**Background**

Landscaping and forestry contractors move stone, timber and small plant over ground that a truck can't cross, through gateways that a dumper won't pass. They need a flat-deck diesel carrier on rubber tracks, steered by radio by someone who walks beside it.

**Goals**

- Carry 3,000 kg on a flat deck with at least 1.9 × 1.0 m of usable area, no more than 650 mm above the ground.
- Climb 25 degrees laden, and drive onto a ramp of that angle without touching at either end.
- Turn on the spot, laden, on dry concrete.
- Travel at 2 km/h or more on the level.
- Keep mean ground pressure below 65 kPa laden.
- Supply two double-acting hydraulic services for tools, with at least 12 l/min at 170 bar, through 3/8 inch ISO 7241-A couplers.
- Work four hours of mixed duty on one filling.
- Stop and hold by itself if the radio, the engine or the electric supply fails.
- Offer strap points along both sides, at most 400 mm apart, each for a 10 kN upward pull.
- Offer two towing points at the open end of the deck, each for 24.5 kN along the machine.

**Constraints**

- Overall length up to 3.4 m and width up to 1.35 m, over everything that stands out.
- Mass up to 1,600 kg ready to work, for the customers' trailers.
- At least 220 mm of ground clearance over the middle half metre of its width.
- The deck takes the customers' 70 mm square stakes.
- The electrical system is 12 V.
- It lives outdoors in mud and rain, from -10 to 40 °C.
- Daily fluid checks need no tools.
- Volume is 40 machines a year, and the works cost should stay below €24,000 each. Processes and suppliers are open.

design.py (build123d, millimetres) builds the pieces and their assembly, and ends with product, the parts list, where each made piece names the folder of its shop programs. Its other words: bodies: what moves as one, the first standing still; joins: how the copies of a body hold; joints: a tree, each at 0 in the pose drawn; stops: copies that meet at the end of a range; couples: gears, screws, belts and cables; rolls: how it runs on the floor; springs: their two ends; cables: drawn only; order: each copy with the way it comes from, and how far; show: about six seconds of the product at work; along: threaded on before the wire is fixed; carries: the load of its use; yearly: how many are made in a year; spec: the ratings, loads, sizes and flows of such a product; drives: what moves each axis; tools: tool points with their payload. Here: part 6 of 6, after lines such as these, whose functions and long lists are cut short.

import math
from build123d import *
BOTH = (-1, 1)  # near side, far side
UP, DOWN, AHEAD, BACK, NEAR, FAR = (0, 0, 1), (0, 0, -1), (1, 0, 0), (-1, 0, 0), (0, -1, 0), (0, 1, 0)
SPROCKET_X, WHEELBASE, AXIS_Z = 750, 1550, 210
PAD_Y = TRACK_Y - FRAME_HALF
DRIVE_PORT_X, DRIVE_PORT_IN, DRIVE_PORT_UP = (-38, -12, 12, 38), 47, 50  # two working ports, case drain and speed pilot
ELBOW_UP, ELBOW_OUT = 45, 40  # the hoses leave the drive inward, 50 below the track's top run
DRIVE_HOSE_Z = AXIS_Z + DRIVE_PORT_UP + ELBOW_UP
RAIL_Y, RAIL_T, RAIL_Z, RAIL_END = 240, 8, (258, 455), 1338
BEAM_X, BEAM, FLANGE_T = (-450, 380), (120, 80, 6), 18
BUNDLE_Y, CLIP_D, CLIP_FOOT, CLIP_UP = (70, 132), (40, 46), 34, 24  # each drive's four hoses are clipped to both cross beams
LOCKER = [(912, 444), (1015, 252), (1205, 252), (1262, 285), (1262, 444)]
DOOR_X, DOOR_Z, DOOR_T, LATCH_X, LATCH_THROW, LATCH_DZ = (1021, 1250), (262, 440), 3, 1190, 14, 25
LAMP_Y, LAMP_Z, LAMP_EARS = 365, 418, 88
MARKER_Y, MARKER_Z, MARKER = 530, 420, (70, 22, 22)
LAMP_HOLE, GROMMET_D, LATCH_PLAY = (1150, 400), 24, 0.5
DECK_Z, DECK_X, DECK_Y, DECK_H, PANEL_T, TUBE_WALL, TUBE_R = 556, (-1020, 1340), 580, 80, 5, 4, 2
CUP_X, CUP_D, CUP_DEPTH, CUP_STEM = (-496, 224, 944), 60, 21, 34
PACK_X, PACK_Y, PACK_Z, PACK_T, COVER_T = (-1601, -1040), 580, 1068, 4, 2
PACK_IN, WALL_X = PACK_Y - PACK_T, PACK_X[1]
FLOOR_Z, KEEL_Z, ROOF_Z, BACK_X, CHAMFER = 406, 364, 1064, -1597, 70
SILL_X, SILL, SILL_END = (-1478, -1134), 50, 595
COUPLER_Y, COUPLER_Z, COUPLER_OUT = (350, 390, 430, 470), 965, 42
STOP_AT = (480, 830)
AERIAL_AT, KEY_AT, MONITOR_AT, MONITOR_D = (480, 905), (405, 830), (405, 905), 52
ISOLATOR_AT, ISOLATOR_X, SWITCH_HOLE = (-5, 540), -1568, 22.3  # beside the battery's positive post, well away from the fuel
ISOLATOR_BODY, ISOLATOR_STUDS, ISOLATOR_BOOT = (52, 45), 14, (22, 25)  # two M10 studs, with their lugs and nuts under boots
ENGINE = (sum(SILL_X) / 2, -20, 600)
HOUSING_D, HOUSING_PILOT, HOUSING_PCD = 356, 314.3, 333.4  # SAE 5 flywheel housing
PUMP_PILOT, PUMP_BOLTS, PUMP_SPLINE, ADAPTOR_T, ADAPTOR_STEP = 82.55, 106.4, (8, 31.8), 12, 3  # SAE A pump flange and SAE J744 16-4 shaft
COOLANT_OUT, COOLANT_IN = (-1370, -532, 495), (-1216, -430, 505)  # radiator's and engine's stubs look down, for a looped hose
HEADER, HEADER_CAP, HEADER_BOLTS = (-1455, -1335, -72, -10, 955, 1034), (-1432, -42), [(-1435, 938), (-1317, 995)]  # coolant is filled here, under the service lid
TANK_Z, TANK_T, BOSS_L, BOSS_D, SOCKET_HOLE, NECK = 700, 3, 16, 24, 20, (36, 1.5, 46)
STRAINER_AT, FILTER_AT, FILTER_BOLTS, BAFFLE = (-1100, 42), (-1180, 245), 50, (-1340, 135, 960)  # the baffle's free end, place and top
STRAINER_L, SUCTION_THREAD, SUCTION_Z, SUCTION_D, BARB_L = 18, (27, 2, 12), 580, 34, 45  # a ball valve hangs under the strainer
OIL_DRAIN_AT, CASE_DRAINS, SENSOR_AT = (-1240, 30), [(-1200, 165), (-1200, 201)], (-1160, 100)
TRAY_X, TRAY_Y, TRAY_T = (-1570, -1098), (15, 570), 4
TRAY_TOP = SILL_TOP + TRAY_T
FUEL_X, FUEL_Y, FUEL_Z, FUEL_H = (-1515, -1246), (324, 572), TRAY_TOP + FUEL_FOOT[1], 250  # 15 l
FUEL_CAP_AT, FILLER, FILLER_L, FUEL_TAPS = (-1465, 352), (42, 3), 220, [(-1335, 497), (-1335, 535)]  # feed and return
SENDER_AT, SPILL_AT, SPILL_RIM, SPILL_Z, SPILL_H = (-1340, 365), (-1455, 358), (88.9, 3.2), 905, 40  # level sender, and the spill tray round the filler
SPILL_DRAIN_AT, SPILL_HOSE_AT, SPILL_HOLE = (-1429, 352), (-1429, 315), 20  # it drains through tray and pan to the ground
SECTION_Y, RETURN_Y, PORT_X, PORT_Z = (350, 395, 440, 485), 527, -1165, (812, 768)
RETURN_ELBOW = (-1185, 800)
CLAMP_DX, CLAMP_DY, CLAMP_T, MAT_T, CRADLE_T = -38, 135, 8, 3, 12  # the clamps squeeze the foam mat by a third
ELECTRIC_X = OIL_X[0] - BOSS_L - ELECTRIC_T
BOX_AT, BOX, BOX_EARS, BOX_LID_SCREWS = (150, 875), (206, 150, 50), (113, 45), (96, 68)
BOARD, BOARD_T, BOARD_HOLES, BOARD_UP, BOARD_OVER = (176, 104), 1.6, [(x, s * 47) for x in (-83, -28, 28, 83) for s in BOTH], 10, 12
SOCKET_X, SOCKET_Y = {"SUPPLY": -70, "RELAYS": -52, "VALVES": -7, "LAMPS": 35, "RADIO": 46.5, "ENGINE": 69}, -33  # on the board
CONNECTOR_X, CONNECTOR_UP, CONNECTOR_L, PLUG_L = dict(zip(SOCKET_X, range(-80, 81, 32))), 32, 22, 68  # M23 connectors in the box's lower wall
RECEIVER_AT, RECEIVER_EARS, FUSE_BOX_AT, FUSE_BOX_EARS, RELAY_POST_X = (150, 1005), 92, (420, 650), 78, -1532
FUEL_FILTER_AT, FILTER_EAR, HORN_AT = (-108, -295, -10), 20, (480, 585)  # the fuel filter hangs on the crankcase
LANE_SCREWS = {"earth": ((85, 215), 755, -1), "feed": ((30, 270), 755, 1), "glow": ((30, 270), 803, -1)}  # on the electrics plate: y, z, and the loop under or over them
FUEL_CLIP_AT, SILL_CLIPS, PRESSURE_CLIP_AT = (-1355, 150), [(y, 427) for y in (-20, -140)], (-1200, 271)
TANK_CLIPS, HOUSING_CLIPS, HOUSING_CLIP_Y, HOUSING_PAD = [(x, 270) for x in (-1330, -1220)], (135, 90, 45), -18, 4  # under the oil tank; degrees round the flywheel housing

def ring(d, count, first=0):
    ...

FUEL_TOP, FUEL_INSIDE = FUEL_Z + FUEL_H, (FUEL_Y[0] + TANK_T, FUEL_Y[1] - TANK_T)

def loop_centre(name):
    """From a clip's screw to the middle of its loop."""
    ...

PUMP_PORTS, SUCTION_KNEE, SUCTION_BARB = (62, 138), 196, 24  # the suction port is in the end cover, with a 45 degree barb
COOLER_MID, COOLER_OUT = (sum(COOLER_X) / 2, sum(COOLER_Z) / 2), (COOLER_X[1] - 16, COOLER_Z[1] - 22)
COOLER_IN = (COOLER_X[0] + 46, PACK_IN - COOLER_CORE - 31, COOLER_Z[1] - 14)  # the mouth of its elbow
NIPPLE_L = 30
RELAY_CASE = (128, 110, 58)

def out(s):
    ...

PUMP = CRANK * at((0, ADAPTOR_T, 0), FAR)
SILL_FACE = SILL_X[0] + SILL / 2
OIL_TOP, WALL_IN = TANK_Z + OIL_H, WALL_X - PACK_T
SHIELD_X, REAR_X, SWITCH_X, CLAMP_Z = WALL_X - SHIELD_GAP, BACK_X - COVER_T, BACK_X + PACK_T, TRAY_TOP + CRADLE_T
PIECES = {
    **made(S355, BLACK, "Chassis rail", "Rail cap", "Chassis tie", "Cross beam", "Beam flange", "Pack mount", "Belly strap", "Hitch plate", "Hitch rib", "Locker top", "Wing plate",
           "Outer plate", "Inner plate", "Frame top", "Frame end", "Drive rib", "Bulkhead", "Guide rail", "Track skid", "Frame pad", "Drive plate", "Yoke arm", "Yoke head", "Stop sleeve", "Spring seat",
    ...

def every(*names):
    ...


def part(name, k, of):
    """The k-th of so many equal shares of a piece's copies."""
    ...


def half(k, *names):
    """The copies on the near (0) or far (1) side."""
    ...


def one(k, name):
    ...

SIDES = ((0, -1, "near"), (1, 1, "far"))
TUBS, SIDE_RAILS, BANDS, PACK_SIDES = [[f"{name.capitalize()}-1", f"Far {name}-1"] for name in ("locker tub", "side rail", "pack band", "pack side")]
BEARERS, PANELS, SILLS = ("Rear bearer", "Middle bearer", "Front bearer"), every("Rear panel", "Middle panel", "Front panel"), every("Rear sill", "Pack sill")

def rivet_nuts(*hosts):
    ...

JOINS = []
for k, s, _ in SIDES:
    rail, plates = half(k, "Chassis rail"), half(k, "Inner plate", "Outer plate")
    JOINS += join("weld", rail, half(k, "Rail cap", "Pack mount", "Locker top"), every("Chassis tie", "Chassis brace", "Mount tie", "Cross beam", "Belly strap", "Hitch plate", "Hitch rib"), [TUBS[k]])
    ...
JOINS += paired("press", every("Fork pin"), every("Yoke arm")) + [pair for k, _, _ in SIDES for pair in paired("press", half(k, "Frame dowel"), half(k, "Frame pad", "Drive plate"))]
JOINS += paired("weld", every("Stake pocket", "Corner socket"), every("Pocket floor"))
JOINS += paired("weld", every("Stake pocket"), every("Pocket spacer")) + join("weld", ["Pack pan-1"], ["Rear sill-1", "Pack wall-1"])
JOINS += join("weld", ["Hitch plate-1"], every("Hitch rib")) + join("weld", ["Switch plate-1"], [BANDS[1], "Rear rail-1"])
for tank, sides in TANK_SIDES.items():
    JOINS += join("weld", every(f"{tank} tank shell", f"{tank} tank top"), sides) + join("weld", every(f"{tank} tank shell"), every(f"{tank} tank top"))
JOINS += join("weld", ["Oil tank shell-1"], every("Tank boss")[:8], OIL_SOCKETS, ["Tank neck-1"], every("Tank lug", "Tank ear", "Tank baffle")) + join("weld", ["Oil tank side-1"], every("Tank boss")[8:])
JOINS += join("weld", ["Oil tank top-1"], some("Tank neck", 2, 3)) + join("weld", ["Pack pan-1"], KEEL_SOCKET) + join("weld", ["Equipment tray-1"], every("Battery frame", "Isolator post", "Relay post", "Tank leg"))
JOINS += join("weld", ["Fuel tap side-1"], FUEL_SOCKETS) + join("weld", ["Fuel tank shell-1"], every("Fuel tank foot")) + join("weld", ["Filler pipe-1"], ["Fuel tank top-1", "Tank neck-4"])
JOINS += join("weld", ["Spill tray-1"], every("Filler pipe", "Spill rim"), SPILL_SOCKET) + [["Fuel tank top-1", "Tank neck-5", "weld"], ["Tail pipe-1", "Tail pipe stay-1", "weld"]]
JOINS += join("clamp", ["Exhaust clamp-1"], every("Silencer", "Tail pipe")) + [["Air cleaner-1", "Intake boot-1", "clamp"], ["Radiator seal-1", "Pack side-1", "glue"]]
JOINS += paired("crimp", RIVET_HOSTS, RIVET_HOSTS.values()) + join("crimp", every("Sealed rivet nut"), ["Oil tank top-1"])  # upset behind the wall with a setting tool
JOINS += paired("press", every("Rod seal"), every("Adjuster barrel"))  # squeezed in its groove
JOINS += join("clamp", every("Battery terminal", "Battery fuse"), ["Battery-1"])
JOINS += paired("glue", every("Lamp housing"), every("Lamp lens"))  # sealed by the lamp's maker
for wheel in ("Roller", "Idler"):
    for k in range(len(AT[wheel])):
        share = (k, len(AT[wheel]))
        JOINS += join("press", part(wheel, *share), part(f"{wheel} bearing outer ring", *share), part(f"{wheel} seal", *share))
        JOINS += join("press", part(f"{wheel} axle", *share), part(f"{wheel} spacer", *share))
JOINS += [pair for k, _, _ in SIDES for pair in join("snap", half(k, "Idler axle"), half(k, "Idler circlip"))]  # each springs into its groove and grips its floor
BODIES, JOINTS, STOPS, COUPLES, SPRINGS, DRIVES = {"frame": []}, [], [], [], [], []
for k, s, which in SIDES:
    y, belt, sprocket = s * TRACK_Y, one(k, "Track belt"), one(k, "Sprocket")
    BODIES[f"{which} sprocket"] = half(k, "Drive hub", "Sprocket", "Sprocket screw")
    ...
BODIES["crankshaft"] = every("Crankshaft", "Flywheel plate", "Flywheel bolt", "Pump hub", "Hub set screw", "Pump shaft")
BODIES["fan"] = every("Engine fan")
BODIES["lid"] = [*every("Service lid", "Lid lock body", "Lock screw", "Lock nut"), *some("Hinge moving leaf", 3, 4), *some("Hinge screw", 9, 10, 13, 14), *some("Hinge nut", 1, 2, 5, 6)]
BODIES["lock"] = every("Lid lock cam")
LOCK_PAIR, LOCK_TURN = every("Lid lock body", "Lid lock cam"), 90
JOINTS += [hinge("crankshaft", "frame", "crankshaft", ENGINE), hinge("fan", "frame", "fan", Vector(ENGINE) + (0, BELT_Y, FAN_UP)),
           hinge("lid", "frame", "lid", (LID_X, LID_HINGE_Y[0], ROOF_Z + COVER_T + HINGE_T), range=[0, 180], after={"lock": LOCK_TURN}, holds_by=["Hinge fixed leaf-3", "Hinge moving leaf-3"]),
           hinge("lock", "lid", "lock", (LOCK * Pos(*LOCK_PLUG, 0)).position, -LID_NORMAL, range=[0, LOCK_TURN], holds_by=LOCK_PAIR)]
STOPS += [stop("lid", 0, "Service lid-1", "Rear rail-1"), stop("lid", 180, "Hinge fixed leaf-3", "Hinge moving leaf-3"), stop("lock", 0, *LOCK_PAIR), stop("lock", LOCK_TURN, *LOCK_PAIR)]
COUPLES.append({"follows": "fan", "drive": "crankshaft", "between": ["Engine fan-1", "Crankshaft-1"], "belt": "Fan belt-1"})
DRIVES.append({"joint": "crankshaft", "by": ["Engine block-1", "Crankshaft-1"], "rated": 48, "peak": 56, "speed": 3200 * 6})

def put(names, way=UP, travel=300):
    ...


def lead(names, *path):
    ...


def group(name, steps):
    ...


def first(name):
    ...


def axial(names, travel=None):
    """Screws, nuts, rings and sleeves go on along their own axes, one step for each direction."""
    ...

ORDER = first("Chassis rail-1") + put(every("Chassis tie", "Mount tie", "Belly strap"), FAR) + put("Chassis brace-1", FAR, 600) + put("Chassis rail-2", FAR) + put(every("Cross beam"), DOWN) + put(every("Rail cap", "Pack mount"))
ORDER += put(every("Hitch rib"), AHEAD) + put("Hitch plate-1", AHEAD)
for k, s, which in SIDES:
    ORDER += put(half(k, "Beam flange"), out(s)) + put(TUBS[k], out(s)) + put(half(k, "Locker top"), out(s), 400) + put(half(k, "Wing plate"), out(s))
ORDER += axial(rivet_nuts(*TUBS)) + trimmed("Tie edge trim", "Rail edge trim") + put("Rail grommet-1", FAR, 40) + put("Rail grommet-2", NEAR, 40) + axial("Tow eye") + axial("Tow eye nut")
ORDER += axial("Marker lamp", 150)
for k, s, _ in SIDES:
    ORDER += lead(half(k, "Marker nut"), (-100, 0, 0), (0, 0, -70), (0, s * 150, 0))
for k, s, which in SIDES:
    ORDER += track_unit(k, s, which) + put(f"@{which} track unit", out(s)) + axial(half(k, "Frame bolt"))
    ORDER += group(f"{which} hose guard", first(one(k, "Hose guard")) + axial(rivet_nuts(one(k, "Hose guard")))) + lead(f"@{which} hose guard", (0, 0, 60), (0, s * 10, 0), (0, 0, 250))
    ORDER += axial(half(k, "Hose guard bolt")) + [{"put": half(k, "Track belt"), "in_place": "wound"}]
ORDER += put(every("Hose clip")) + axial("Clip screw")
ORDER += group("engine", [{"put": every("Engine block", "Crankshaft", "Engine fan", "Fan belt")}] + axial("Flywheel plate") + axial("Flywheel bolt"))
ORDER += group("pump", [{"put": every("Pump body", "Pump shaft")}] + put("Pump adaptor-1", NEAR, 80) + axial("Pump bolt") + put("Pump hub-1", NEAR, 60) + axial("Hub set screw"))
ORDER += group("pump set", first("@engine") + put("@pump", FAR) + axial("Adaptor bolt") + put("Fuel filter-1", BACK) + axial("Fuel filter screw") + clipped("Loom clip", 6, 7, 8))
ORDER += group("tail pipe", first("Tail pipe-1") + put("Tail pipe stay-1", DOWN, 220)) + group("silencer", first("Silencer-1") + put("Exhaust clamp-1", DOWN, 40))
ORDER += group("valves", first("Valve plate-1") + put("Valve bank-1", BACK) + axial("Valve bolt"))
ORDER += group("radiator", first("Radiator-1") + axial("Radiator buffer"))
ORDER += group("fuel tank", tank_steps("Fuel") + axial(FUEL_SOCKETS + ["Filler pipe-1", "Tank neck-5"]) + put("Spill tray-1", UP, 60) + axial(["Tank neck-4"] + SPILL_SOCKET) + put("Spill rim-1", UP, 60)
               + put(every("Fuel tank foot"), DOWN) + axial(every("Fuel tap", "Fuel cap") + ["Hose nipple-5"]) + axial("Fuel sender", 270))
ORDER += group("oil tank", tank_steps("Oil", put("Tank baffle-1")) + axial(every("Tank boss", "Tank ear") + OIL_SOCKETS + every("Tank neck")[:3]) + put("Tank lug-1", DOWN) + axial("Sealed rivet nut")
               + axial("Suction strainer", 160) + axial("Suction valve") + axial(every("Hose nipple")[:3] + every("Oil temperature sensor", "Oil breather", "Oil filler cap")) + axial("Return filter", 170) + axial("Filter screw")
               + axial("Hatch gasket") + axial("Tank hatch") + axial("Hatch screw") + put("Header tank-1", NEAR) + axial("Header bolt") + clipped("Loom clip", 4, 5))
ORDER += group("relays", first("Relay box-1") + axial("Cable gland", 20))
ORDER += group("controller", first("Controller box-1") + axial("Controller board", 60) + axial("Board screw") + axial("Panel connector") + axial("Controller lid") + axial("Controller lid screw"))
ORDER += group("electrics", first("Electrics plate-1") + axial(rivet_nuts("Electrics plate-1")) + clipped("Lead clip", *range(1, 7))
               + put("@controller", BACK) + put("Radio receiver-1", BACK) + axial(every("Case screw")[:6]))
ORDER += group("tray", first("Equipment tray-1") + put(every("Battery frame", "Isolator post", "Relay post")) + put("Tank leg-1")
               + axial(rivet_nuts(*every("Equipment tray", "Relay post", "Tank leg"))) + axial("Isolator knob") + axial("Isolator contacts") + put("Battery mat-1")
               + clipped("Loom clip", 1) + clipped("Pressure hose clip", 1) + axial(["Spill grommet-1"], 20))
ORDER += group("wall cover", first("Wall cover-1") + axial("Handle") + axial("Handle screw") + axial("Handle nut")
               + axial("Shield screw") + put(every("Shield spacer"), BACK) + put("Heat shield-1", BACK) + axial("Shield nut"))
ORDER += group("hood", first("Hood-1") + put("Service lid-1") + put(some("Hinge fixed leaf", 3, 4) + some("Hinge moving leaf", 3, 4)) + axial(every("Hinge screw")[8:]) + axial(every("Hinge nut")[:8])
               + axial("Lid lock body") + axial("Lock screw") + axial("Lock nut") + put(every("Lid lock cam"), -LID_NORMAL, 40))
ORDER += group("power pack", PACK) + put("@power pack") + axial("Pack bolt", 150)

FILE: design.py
# Deck and guard
ORDER += group("deck frame", first("Side rail-1") + put(every("Cross bearer")) + put("Far side rail-1") + put(every("Corner socket")) + put("End rail-1") + put(every(*BEARERS))
               + put(every("Pocket spacer")) + put(every("Stake pocket")) + put(every("Pocket floor"), DOWN, 40) + axial(every("Guard sleeve", "Side sleeve"), 100)
               + axial(rivet_nuts(*SIDE_RAILS, *every("End rail", "Cross bearer", *BEARERS))) + axial("Side bolt") + axial("Side nut"))
ORDER += group("guard", first("Guard hoop-1") + put("Guard rail-2", DOWN, 600) + put("Guard rail-1", DOWN) + put(every("Guard rung"), BACK) + put(every("Guard wing"), BACK) + put(every("Guard foot"), DOWN))
ORDER += put("@deck frame", UP, 700) + axial("Deck cup", 100) + axial("Deck bolt") + put(PANELS, UP, 700) + axial("Deck screw") + put("@guard", UP, 700) + axial("Guard bolt")
for k, s, _ in SIDES:
    ORDER += lead(half(k, "Guard nut"), (0, 0, -25), (0, s * 100, 0))

# Lockers, lamps and belly covers
for k, s, which in SIDES:
    screws = part("Hinge screw", k, 4)
    ORDER += group(f"{which} door", first(one(k, "Locker door")) + put(half(k, "Latch body", "Latch bolt"), out(-s)) + axial(half(k, "Latch screw"))
                   + put(part("Hinge fixed leaf", k, 4) + part("Hinge moving leaf", k, 4), out(s)) + axial(screws[:2]) + axial(part("Hinge nut", 4 + k, 6)) + put(half(k, "Hinge shim"), out(-s)))
    ORDER += lead(f"@{which} door", (-12, 0, 0), (0, s * 100, 0)) + axial(screws[2:])
ORDER += axial(every("Lamp housing", "Lamp lens"), 150) + axial("Lamp screw") + put(every("Belly cover"), DOWN, 100) + axial("Belly screw")


# ---------------------------------------------------------------- Hoses and cables
# Supply rails
#   B+    12 V 60 Ah battery -> fuse 200 A on its post -> isolator 250 A -> starter (150 A cranking), 40 A alternator and relay box (main fuse 60 A); all these leads are 35 mm2, which that fuse protects
#   earth from the other post to the engine (35 mm2), the frame and the relay box
#   KEY   12 V, 2 A (fuse 5 A) from the relay box through the isolator's auxiliary contact and the key switch -> controller logic (5 V, 0.1 A), radio receiver (0.25 A), engine monitor (0.1 A)
#         and the alternator's IG terminal (0.3 A, engine cable); with the key out nothing draws current. The auxiliary contact opens first, so the field and the fuel are off before the battery is
#   SAFE  12 V, 13 A (fuse 20 A) from the relay box's two stop relays, whose coils hang on KEY through the emergency stop's and the receiver's contacts in series -> controller's outputs
#         Should a battery lead come off, a load-dump suppressor on the board holds each of KEY and SAFE under 33 V
# Loads, their drivers and cables. Each coil has two switches in series: a protected high-side feed that reports its current, and a low-side switch of its own.
# Each valve section, the throttle, the fuel, the starter and the speed valve has a feed to itself, so one earthed wire or one shorted switch moves nothing
#   8 proportional coils, 1.2 A each: one pulsed feed a section, which holds the current that is asked; the low-side switches choose the way; valve harness
#   speed valve, 1.2 A: switched feed; unloader, 1.2 A, and horn, 1 A, which sounds before the engine starts and in reverse: a switched feed between them; valve harness
#   travel motors: valve sections 1 and 2, two working hoses each; their spring brakes close when these lose pressure; speed pilot from the valve bank, case drain straight to the tank
#   throttle actuator 1.2 A (pulsed feed) and fuel solenoid 1 A (switched feed): engine harness. The engine, and so the pumps' flow, follows the sticks, so that little oil is throttled
#   oil pressure switch (earths under 0.5 bar), coolant temperature sender, and the alternator's L (charge) and W (speed) terminals: controller's inputs, engine harness
#   hydraulic oil temperature: controller's input, valve harness; the fan runs from 50 C and the flow is halved from 80 C
#   fuel level sender: the engine monitor's input; the monitor shows it beside the filler, and sends it by CAN to the radio's reserve lamp
#   starter solenoid, glow plugs (engine cable) and cooler fan: relays in the relay box, whose coils the controller switches, relay cable; glow plugs and fan share a feed
#   lamps 2 x 9 W, and marker lamps 2 x 1 W that flash while the radio is in control: switched feed, lamp cable; radio receiver and engine monitor: CAN, receiver cable

def run(d, finish, *points):
    """A hose or cable along straight legs, bent at a little over three diameters; pressure lines are compact hose of half the usual bend radius."""
    line, through = [Vector(p) for p in points], []
    ways = [(b - a).normalized() for a, b in zip(line, line[1:])]
    marks = [(line[0], ways[0])]
    for corner, a, b in zip(line[1:], ways, ways[1:]):
        back = 3.2 * d * math.tan(math.radians(a.get_angle(b) / 2))
        marks += [(corner - a * back, a), (corner + b * back, b)]
    for point, way in marks + [(line[-1], ways[-1])]:
        if not through or (point - Vector(through[-1][1])).length > 2:
            through.append(["frame", [round(v, 1) for v in point], [round(v, 3) for v in way]])
    return {"d": d, "finish": finish, "through": through}


def drive_hose(d, start, level, k, port):
    """Down through tray and pan, along the chassis in the bundle of side k, and through the rail to an elbow on that side's travel drive."""
    s, (column, tier), step = BOTH[k], divmod(port, 2), 18
    lane_x, lane_y, spread = HOSE_LANES[port], BUNDLE_Y[k] + s * step * (0.5 - column), BUNDLE_Y[k] + s * HOSE_SPREAD[port]
    x, low, high = SPROCKET_X + DRIVE_PORT_X[port], 300 + step * tier, RAIL_Z[0] + BEAM[1] + CLIP_UP + step * (tier - 0.5)
    turn = [(lane_x, *start[1:])] * (start[0] != lane_x)
    return run(d, HOSE, start, *turn, (lane_x, start[1], level), (lane_x, lane_y, level), (lane_x, lane_y, low), (-950, lane_y, low), (-780, lane_y, high), (460, lane_y, high),
               (630, spread, DRIVE_HOSE_Z), (x, spread, DRIVE_HOSE_Z), (x, s * (PAD_Y - DRIVE_PORT_IN - ELBOW_OUT), DRIVE_HOSE_Z))


def harness(d, socket, *points):
    """From its plug under the controller; the first point is the height at which it turns."""
    y = BOX_AT[0] - CONNECTOR_X[socket]
    return run(d, CORD, (PLUGS_X, y, BOX_BOTTOM - PLUG_L), *[p if isinstance(p, tuple) else (PLUGS_X, y, p) for p in points])


def tail(socket):
    """Inside the controller, from a socket of the board to its connector in the wall."""
    top, y, z = ELECTRIC_X - BOARD_UP - BOARD_T - 10, BOX_AT[0] - SOCKET_X[socket], BOX_AT[1] + BOARD_OVER + SOCKET_Y
    wall = [PLUGS_X, BOX_AT[0] - CONNECTOR_X[socket], BOX_BOTTOM + 6]
    return {"d": 5, "finish": CORD, "through": [["frame", [top, y, z], list(BACK)], ["frame", [top - 16, y, z - 16], list(DOWN)], ["frame", wall, list(DOWN)]]}


def lane(name, *ys):
    """Points along the electrics plate, through a pair of its clips."""
    (_, z, way), loop = LANE_SCREWS[name], loop_centre("Lead clip")
    return [(ELECTRIC_X - loop.Z, y, z + way * loop.X) for y in ys]


def over_housing(dy):
    """Corners over the flywheel housing, through its clips."""
    loop, step = loop_centre("Loom clip"), HOUSING_CLIPS[0] - HOUSING_CLIPS[1]
    d = 2 * (HOUSING_D / 2 + HOUSING_PAD + loop.Z) / math.cos(math.radians(step / 2))
    return [(ENGINE[0] + x, ENGINE[1] + HOUSING_CLIP_Y - loop.X + dy, ENGINE[2] + z) for k in range(1, len(HOUSING_CLIPS) + 1) for x, z in ring(d, 1, HOUSING_CLIPS[0] + step * (0.5 - k))]


def fuel_line(k, *points):
    """From a tap down to its clip on the tray, and along the rear sill under the flywheel housing."""
    loop, aside = loop_centre("Loom clip"), 4 * BOTH[k]
    (x, z), low, turn, sill = FUEL_TAPS[k], TRAY_TOP + loop.Z, 22 - aside, (SILL_FACE + loop.Z, SILL_CLIPS[0][1] + loop.X + aside)
    return run(8, HOSE, (x, TAP_Y, z), (x, TAP_Y - 20, z), (x + aside, 180 + 15 * (1 - k), low), (x + aside, turn, low), (-1395, turn, sill[1]), (sill[0], turn, sill[1]), (sill[0], -185 + 2 * aside, sill[1]), *points)


HOSE, LIVE, CORD = "black rubber", "red rubber", "black plastic"
HOSE_LANES, HOSE_SPREAD, LAMP_LANE = (-1232, -1214, CASE_DRAINS[0][0], -1187), (40, 18, -1, -19), sum(BUNDLE_Y) / 2
NIPPLE_Z, TAP_Y, BOX_BOTTOM = TANK_Z - BOSS_L - NIPPLE_L, FUEL_Y[0] - BOSS_L - 32, BOX_AT[1] - BOX[1] / 2
PLUGS_X, RELAY_X, PUMP_X, LAMP_GLAND, PANEL_BACK = ELECTRIC_X - CONNECTOR_UP, RELAY_POST_X - RELAY_CASE[2] / 2, ENGINE[0], LOCKER[-1][0] - 14, SWITCH_X + 44
(RELAY_NEAR, RELAY_FAR), (RELAY_BOTTOM, RELAY_TOP) = [[middle + s * (size / 2 - 8) for s in BOTH] for middle, size in zip(FUSE_BOX_AT, RELAY_CASE)]  # inside its glands
SUCTION_AT = (PUMP * Pos(Vector(0, 0, SUCTION_KNEE) + Vector(1, 0, 1).normalized() * SUCTION_BARB)).position
STUD_X, STUD_Z, (SWITCHED_Y, LIVE_Y) = ISOLATOR_X + TRAY_T + ISOLATOR_BODY[1] + 10, ISOLATOR_AT[1] + ISOLATOR_BOOT[0] / 2, [ISOLATOR_AT[0] + s * ISOLATOR_STUDS for s in BOTH]
LOOM_Y, LOOM_Z = TANK_CLIPS[0][1] + loop_centre("Loom clip").X, TANK_Z - BOSS_L - loop_centre("Loom clip").Z
PRESSURE_Y, PRESSURE_Z = PRESSURE_CLIP_AT[1] - loop_centre("Pressure hose clip").X, TRAY_TOP + loop_centre("Pressure hose clip").Z
CABLES = [
    # Oil and coolant; every hose on the engine is looped or bent, so that it follows the engine on its mounts
    run(SUCTION_D, HOSE, SUCTION_AT, SUCTION_AT + (33, 33, 0), (STRAINER_AT[0], SUCTION_AT.Y + 33, SUCTION_Z), (STRAINER_AT[0], STRAINER_AT[1] + BARB_L, SUCTION_Z)),  # suction
    *[run(14, HOSE, (PUMP_X, y, 540), (PUMP_X, y, z + 5), (PUMP_X, PRESSURE_Y, z), (-1170, PRESSURE_Y, z), (-1072, PRESSURE_Y, z + 12), (-1072, inlet, z + 12), (-1072, inlet, 765))  # pump to valve bank
      for y, z, inlet in zip([ENGINE[1] + ADAPTOR_T + port for port in PUMP_PORTS], (PRESSURE_Z - 7, PRESSURE_Z + 7), (417, 372))],
    run(24, HOSE, (RETURN_ELBOW[0], RETURN_Y, RETURN_ELBOW[1]), (RETURN_ELBOW[0], RETURN_Y, 870), (RETURN_ELBOW[0], 486, 1048), (-1400, COOLER_IN[1], 1022), (-1455, *COOLER_IN[1:]), COOLER_IN),  # valve bank to cooler
    run(24, HOSE, (COOLER_OUT[0], 490, COOLER_OUT[1]), (COOLER_OUT[0], 430, COOLER_OUT[1]), (FILTER_AT[0], 365, 1039), (FILTER_AT[0], FILTER_AT[1] + 52, 1039)),  # and on to the filter: 32 l/min in a 16 bore is 2.7 m/s
    *[run(12, HOSE, (PORT_X, SECTION_Y[section], PORT_Z[port]), (x, SECTION_Y[section], PORT_Z[port]), (x, COUPLER_Y[coupler], COUPLER_Z), (WALL_X - 30, COUPLER_Y[coupler], COUPLER_Z))
      for section, port, x, coupler in ((2, 0, -1210, 1), (2, 1, -1228, 0), (3, 0, -1210, 2), (3, 1, -1228, 3))],
    run(12, HOSE, (*OIL_DRAIN_AT, NIPPLE_Z), (*OIL_DRAIN_AT, KEEL_Z + PACK_T + BOSS_L + NIPPLE_L)),  # oil tank to its drain plug under the keel
    run(28, HOSE, (-1406, -490, 978), (-1406, -388, 978), (-1406, -388, 885)),  # coolant
    run(28, HOSE, COOLANT_OUT, (*COOLANT_OUT[:2], 405), (*COOLANT_IN[:2], 405), COOLANT_IN),
    run(7, HOSE, (-1355, -514, 992), (-1355, -440, 992), (-1355, -130, 1022), (-1355, HEADER[2], 1022)),  # radiator's vent to the header tank, and that tank's feed to the engine
    run(16, HOSE, (-1360, -36, HEADER[4]), (-1360, -36, 850), (-1360, -95, 850)),
    # Fuel: to the filter, on to the engine, and back; the spill tray's drain
    fuel_line(0, (-1438, -225, 480), (-1456, -246, 530), (-1456, -246, 590), (-1456, -275, 590)),
    run(8, HOSE, (-1456, -355, 590), (-1456, -384, 590), (-1456, -384, 635), (-1428, -370, 670)),
    fuel_line(1, (-1443, -190, 510), (-1502, -260, 545), (-1502, -310, 710), (-1446, -310, 710)),
    run(10, HOSE, (*SPILL_DRAIN_AT, SPILL_Z - BOSS_L - NIPPLE_L), (*SPILL_DRAIN_AT, 838), (*SPILL_HOSE_AT, 765), (*SPILL_HOSE_AT, FLOOR_Z - 20)),
    # Battery leads
    run(10, LIVE, (-1474, 68, 674), (-1490, 48, 674), (STUD_X, LIVE_Y, 650), (STUD_X, LIVE_Y, STUD_Z)),  # battery fuse to isolator
    run(10, LIVE, (STUD_X, SWITCHED_Y, STUD_Z), (STUD_X, SWITCHED_Y, 590), (-1516, -61, 661), *over_housing(-3), (-1114, -150, 726), (-1165, -150, 726)),  # isolator to starter
    run(10, LIVE, (STUD_X, SWITCHED_Y - ISOLATOR_BOOT[0] / 2, ISOLATOR_AT[1]), (STUD_X, -82, ISOLATOR_AT[1]), (-1540, -82, 625), (-1533, -40, 700), (-1525, -40, 772), *lane("feed", 0, 300), (RELAY_X, 380, 772), (RELAY_X, 380, RELAY_TOP)),  # isolator to relay box
    run(10, LIVE, (-1188, -332, 750), (-1188, -280, 750), (-1188, -240, 726), (-1188, -190, 726)),  # alternator to starter
    run(10, HOSE, (-1474, 264, 652), (-1486, 264, 690), *lane("earth", 264, 62), (-1495, 25, 715), (-1484, -26, 703), (-1460, -28, 689)),  # earth: engine, frame and relay box
    run(7, HOSE, (-1474, 279, 648), (-1474, 310, 648), (-1512, 307, 560), (-1512, 307, CLAMP_Z + 2 * CLAMP_T)),
    run(7, HOSE, (-1484, 276, 650), (-1497, 310, 654), (-1545, 310, 560), (RELAY_X, 350, 540), (RELAY_X, 440, 540), (RELAY_X, 440, RELAY_BOTTOM)),
    # Switches
    run(7, "yellow plastic", (RELAY_X, STOP_AT[0], 815), (RELAY_X, STOP_AT[0], 785), (RELAY_X, 460, 745), (RELAY_X, 460, RELAY_TOP)),  # stop button and key switch to relay box
    run(6, "yellow plastic", (PANEL_BACK, *KEY_AT), (-1520, *KEY_AT), (-1520, 472, 830), (-1544, 472, 830)),
    run(6, "yellow plastic", (-1499, 232, RECEIVER_AT[1]), (-1499, 265, RECEIVER_AT[1]), (-1545, 310, 975), (-1555, 445, 960), (-1555, 452, 875), (-1555, STOP_AT[0], 845)),  # receiver's stop contacts
    run(10, CORD, (RELAY_X, 420, RELAY_TOP), (RELAY_X, 420, 786), *lane("glow", 303, -10), (-1440, -88, 815), (-1430, -104, 860), (-1390, -104, 860)),  # engine cable, to the glow plugs
    run(5, "yellow plastic", (-1490, 0, 786), (-1555, -5, 786), (-1558, -5, 640), (-1539, -5, 610), (-1539, -5, ISOLATOR_AT[1] + ISOLATOR_BODY[0] / 2 + 8)),  # its branch to the isolator's auxiliary contact
    run(6, CORD, (PLUGS_X, -20, 700), (-1482, -53, 695), *over_housing(5), (-1104, -130, 700), (-1098, -200, 745), (-1150, -260, 770), (-1170, -312, 770), (-1170, -332, 770)),  # starter solenoid, and the alternator's IG, L and W
    run(6, CORD, (-1478, -23, 791), (-1490, -44, 765), (-1490, -44, 697)),  # the solenoid's and IG's wires join it from the engine cable; L and W go to the engine harness
    run(6, CORD, (RELAY_X, RELAY_FAR, 620), (RELAY_X, 530, 620), (RELAY_X, 530, 745), (-1530, 452, 770), (COOLER_MID[0], 452, 770), (COOLER_MID[0], 466, COOLER_MID[1] - 45)),  # cooler fan
    # Controller
    *[tail(socket) for socket in SOCKET_X],
    harness(10, "SUPPLY", 699, (RELAY_X, 290, 690), (RELAY_X, 328, 680), (RELAY_X, RELAY_NEAR, 680)),
    harness(6, "RELAYS", 684, (-1560, 240, 668), (-1572, 306, 668), (-1568, 306, 620), (RELAY_X, 330, 620), (RELAY_X, RELAY_NEAR, 620)),
    harness(10, "VALVES", 686, (-1412, 166, 680), (-1412, LOOM_Y - 3, LOOM_Z), (-1141, LOOM_Y - 3, LOOM_Z), (-1141, 330, 686), (-1141, 527, 686)),  # lower coils
    run(8, CORD, (-1140, 345, 692), (-1140, 314, 692), (-1140, 314, 892), (-1140, 527, 892)),  # its branches to the upper coils, the horn and the oil temperature sensor
    run(5, CORD, (-1140, HORN_AT[0], 680), (-1140, HORN_AT[0], HORN_AT[1]), (WALL_IN - 48, *HORN_AT)),
    run(5, CORD, (-1165, LOOM_Y - 3, LOOM_Z - 4), (-1165, LOOM_Y - 3, 634), (*SENSOR_AT, 634), (*SENSOR_AT, NIPPLE_Z)),
    harness(6, "LAMPS", 672, (-1424, 134, 666), (-1424, LOOM_Y + 5, LOOM_Z), (-1290, LOOM_Y + 5, LOOM_Z), (-1300, LOOM_Y + 5, 520), (-1270, 200, 520), (-1270, LAMP_LANE, 520), (-1270, LAMP_LANE, 292),
            (-950, LAMP_LANE, 292), (-780, LAMP_LANE, 400), (LAMP_HOLE[0], LAMP_LANE, 400), (LAMP_HOLE[0], -LAMP_Y, 400), (1215, -LAMP_Y, LAMP_Z), (LAMP_GLAND, -LAMP_Y, LAMP_Z)),
    run(6, CORD, (1090, LAMP_LANE + 6, 400), (LAMP_HOLE[0], LAMP_LANE + 6, 400), (LAMP_HOLE[0], LAMP_Y, 400), (1215, LAMP_Y, LAMP_Z), (LAMP_GLAND, LAMP_Y, LAMP_Z)),
    *[run(5, CORD, (LAMP_GLAND, s * (LAMP_Y + 6), LAMP_Z), (1222, s * (LAMP_Y + 6), LAMP_Z), (1222, s * MARKER_Y, MARKER_Z), (LOCKER[-1][0] - 20, s * MARKER_Y, MARKER_Z)) for s in BOTH],  # marker lamps, from the lamps' glands
    harness(6, "RADIO", 708, (-1553, 102, 708), (-1553, 102, 981), (-1553, 262, 981), (-1499, 262, 981), (-1499, 232, 981)),  # radio receiver, and on to the engine monitor
    run(5, CORD, (-1526, 266, 981), (-1526, 300, 960), (-1526, *MONITOR_AT), (PANEL_BACK, *MONITOR_AT)),
    run(5, CORD, (*SENDER_AT, FUEL_TOP + BOSS_L + 22), (*SENDER_AT, 800), (-1440, 420, 800), (-1500, 420, 830), (-1525, 415, 892), (PANEL_BACK, 415, 892)),  # fuel level sender to the monitor
    harness(10, "ENGINE", 698, (-1516, -100, 704), (-1421, -130, 715), (-1421, -185, 715)),
    run(5, CORD, (-1499, 232, 1029), (-1499, 270, 1029), (-1545, 320, 990), (-1545, AERIAL_AT[0], 984), (-1545, *AERIAL_AT), (SWITCH_X + 16, *AERIAL_AT)),  # aerial
]
for k, level in enumerate((538, 520)):
    y = SECTION_Y[k]
    CABLES += [drive_hose(14, (PORT_X, y, z), level, k, port) for port, z in enumerate(PORT_Z)]
    CABLES += [drive_hose(12, (*CASE_DRAINS[k], NIPPLE_Z), level, k, 2), drive_hose(10, (PORT_X + 12, y + 20, PORT_Z[1]), level, k, 3)]

product = {
    "name": "Radio-controlled tracked diesel crawler carrier, 3 t",
    "yearly": 40,
    "pieces": PIECES,
    "bodies": BODIES,
    "joins": JOINS,
    "joints": JOINTS,
    "stops": STOPS,
    "couples": COUPLES,
    "springs": SPRINGS,
    "drives": DRIVES,
    "rolls": {"along": list(AHEAD), "wheels": [[f"{which} track", one(k, "Sprocket")] for k, _, which in SIDES]},  # it stands on its tracks, which the sprockets drive
    "tools": [{"on": "Middle panel-1", "at": [CUP_X[1], 0, DECK_Z], "payload_kg": 3000}],
    "carries": [{"on": PANELS, "newtons": 29430}],
    "cables": CABLES,
    "order": ORDER,
    "show": [
        {"move": {"crankshaft": 720}, "seconds": 0.6, "steady": True},
        {"move": {"roll": 1400, "crankshaft": 3600}, "seconds": 2.2},
        {"move": {"roll": 0, "crankshaft": 6480}, "seconds": 2.2},
        {"move": {"near latch": LATCH_THROW, "far latch": LATCH_THROW, "lock": LOCK_TURN}, "seconds": 0.2},
        {"move": {"lid": 120, "near door": 100, "far door": 100}, "seconds": 1},
    ],
    "spec": {
        "grams": 1200000,
        "size": [None, 2 * SILL_END, None], "volts": 12, "use": "vehicle, outdoor", "hot": {"Silencer-1": 350, "Tail pipe-1": 300},
        "loads": [{"on": eye, "newtons": 24500, "way": list(AHEAD)} for eye in every("Tow eye")] + [{"in": barrel, "bar": 220} for barrel in every("Adjuster barrel")],
    },
}
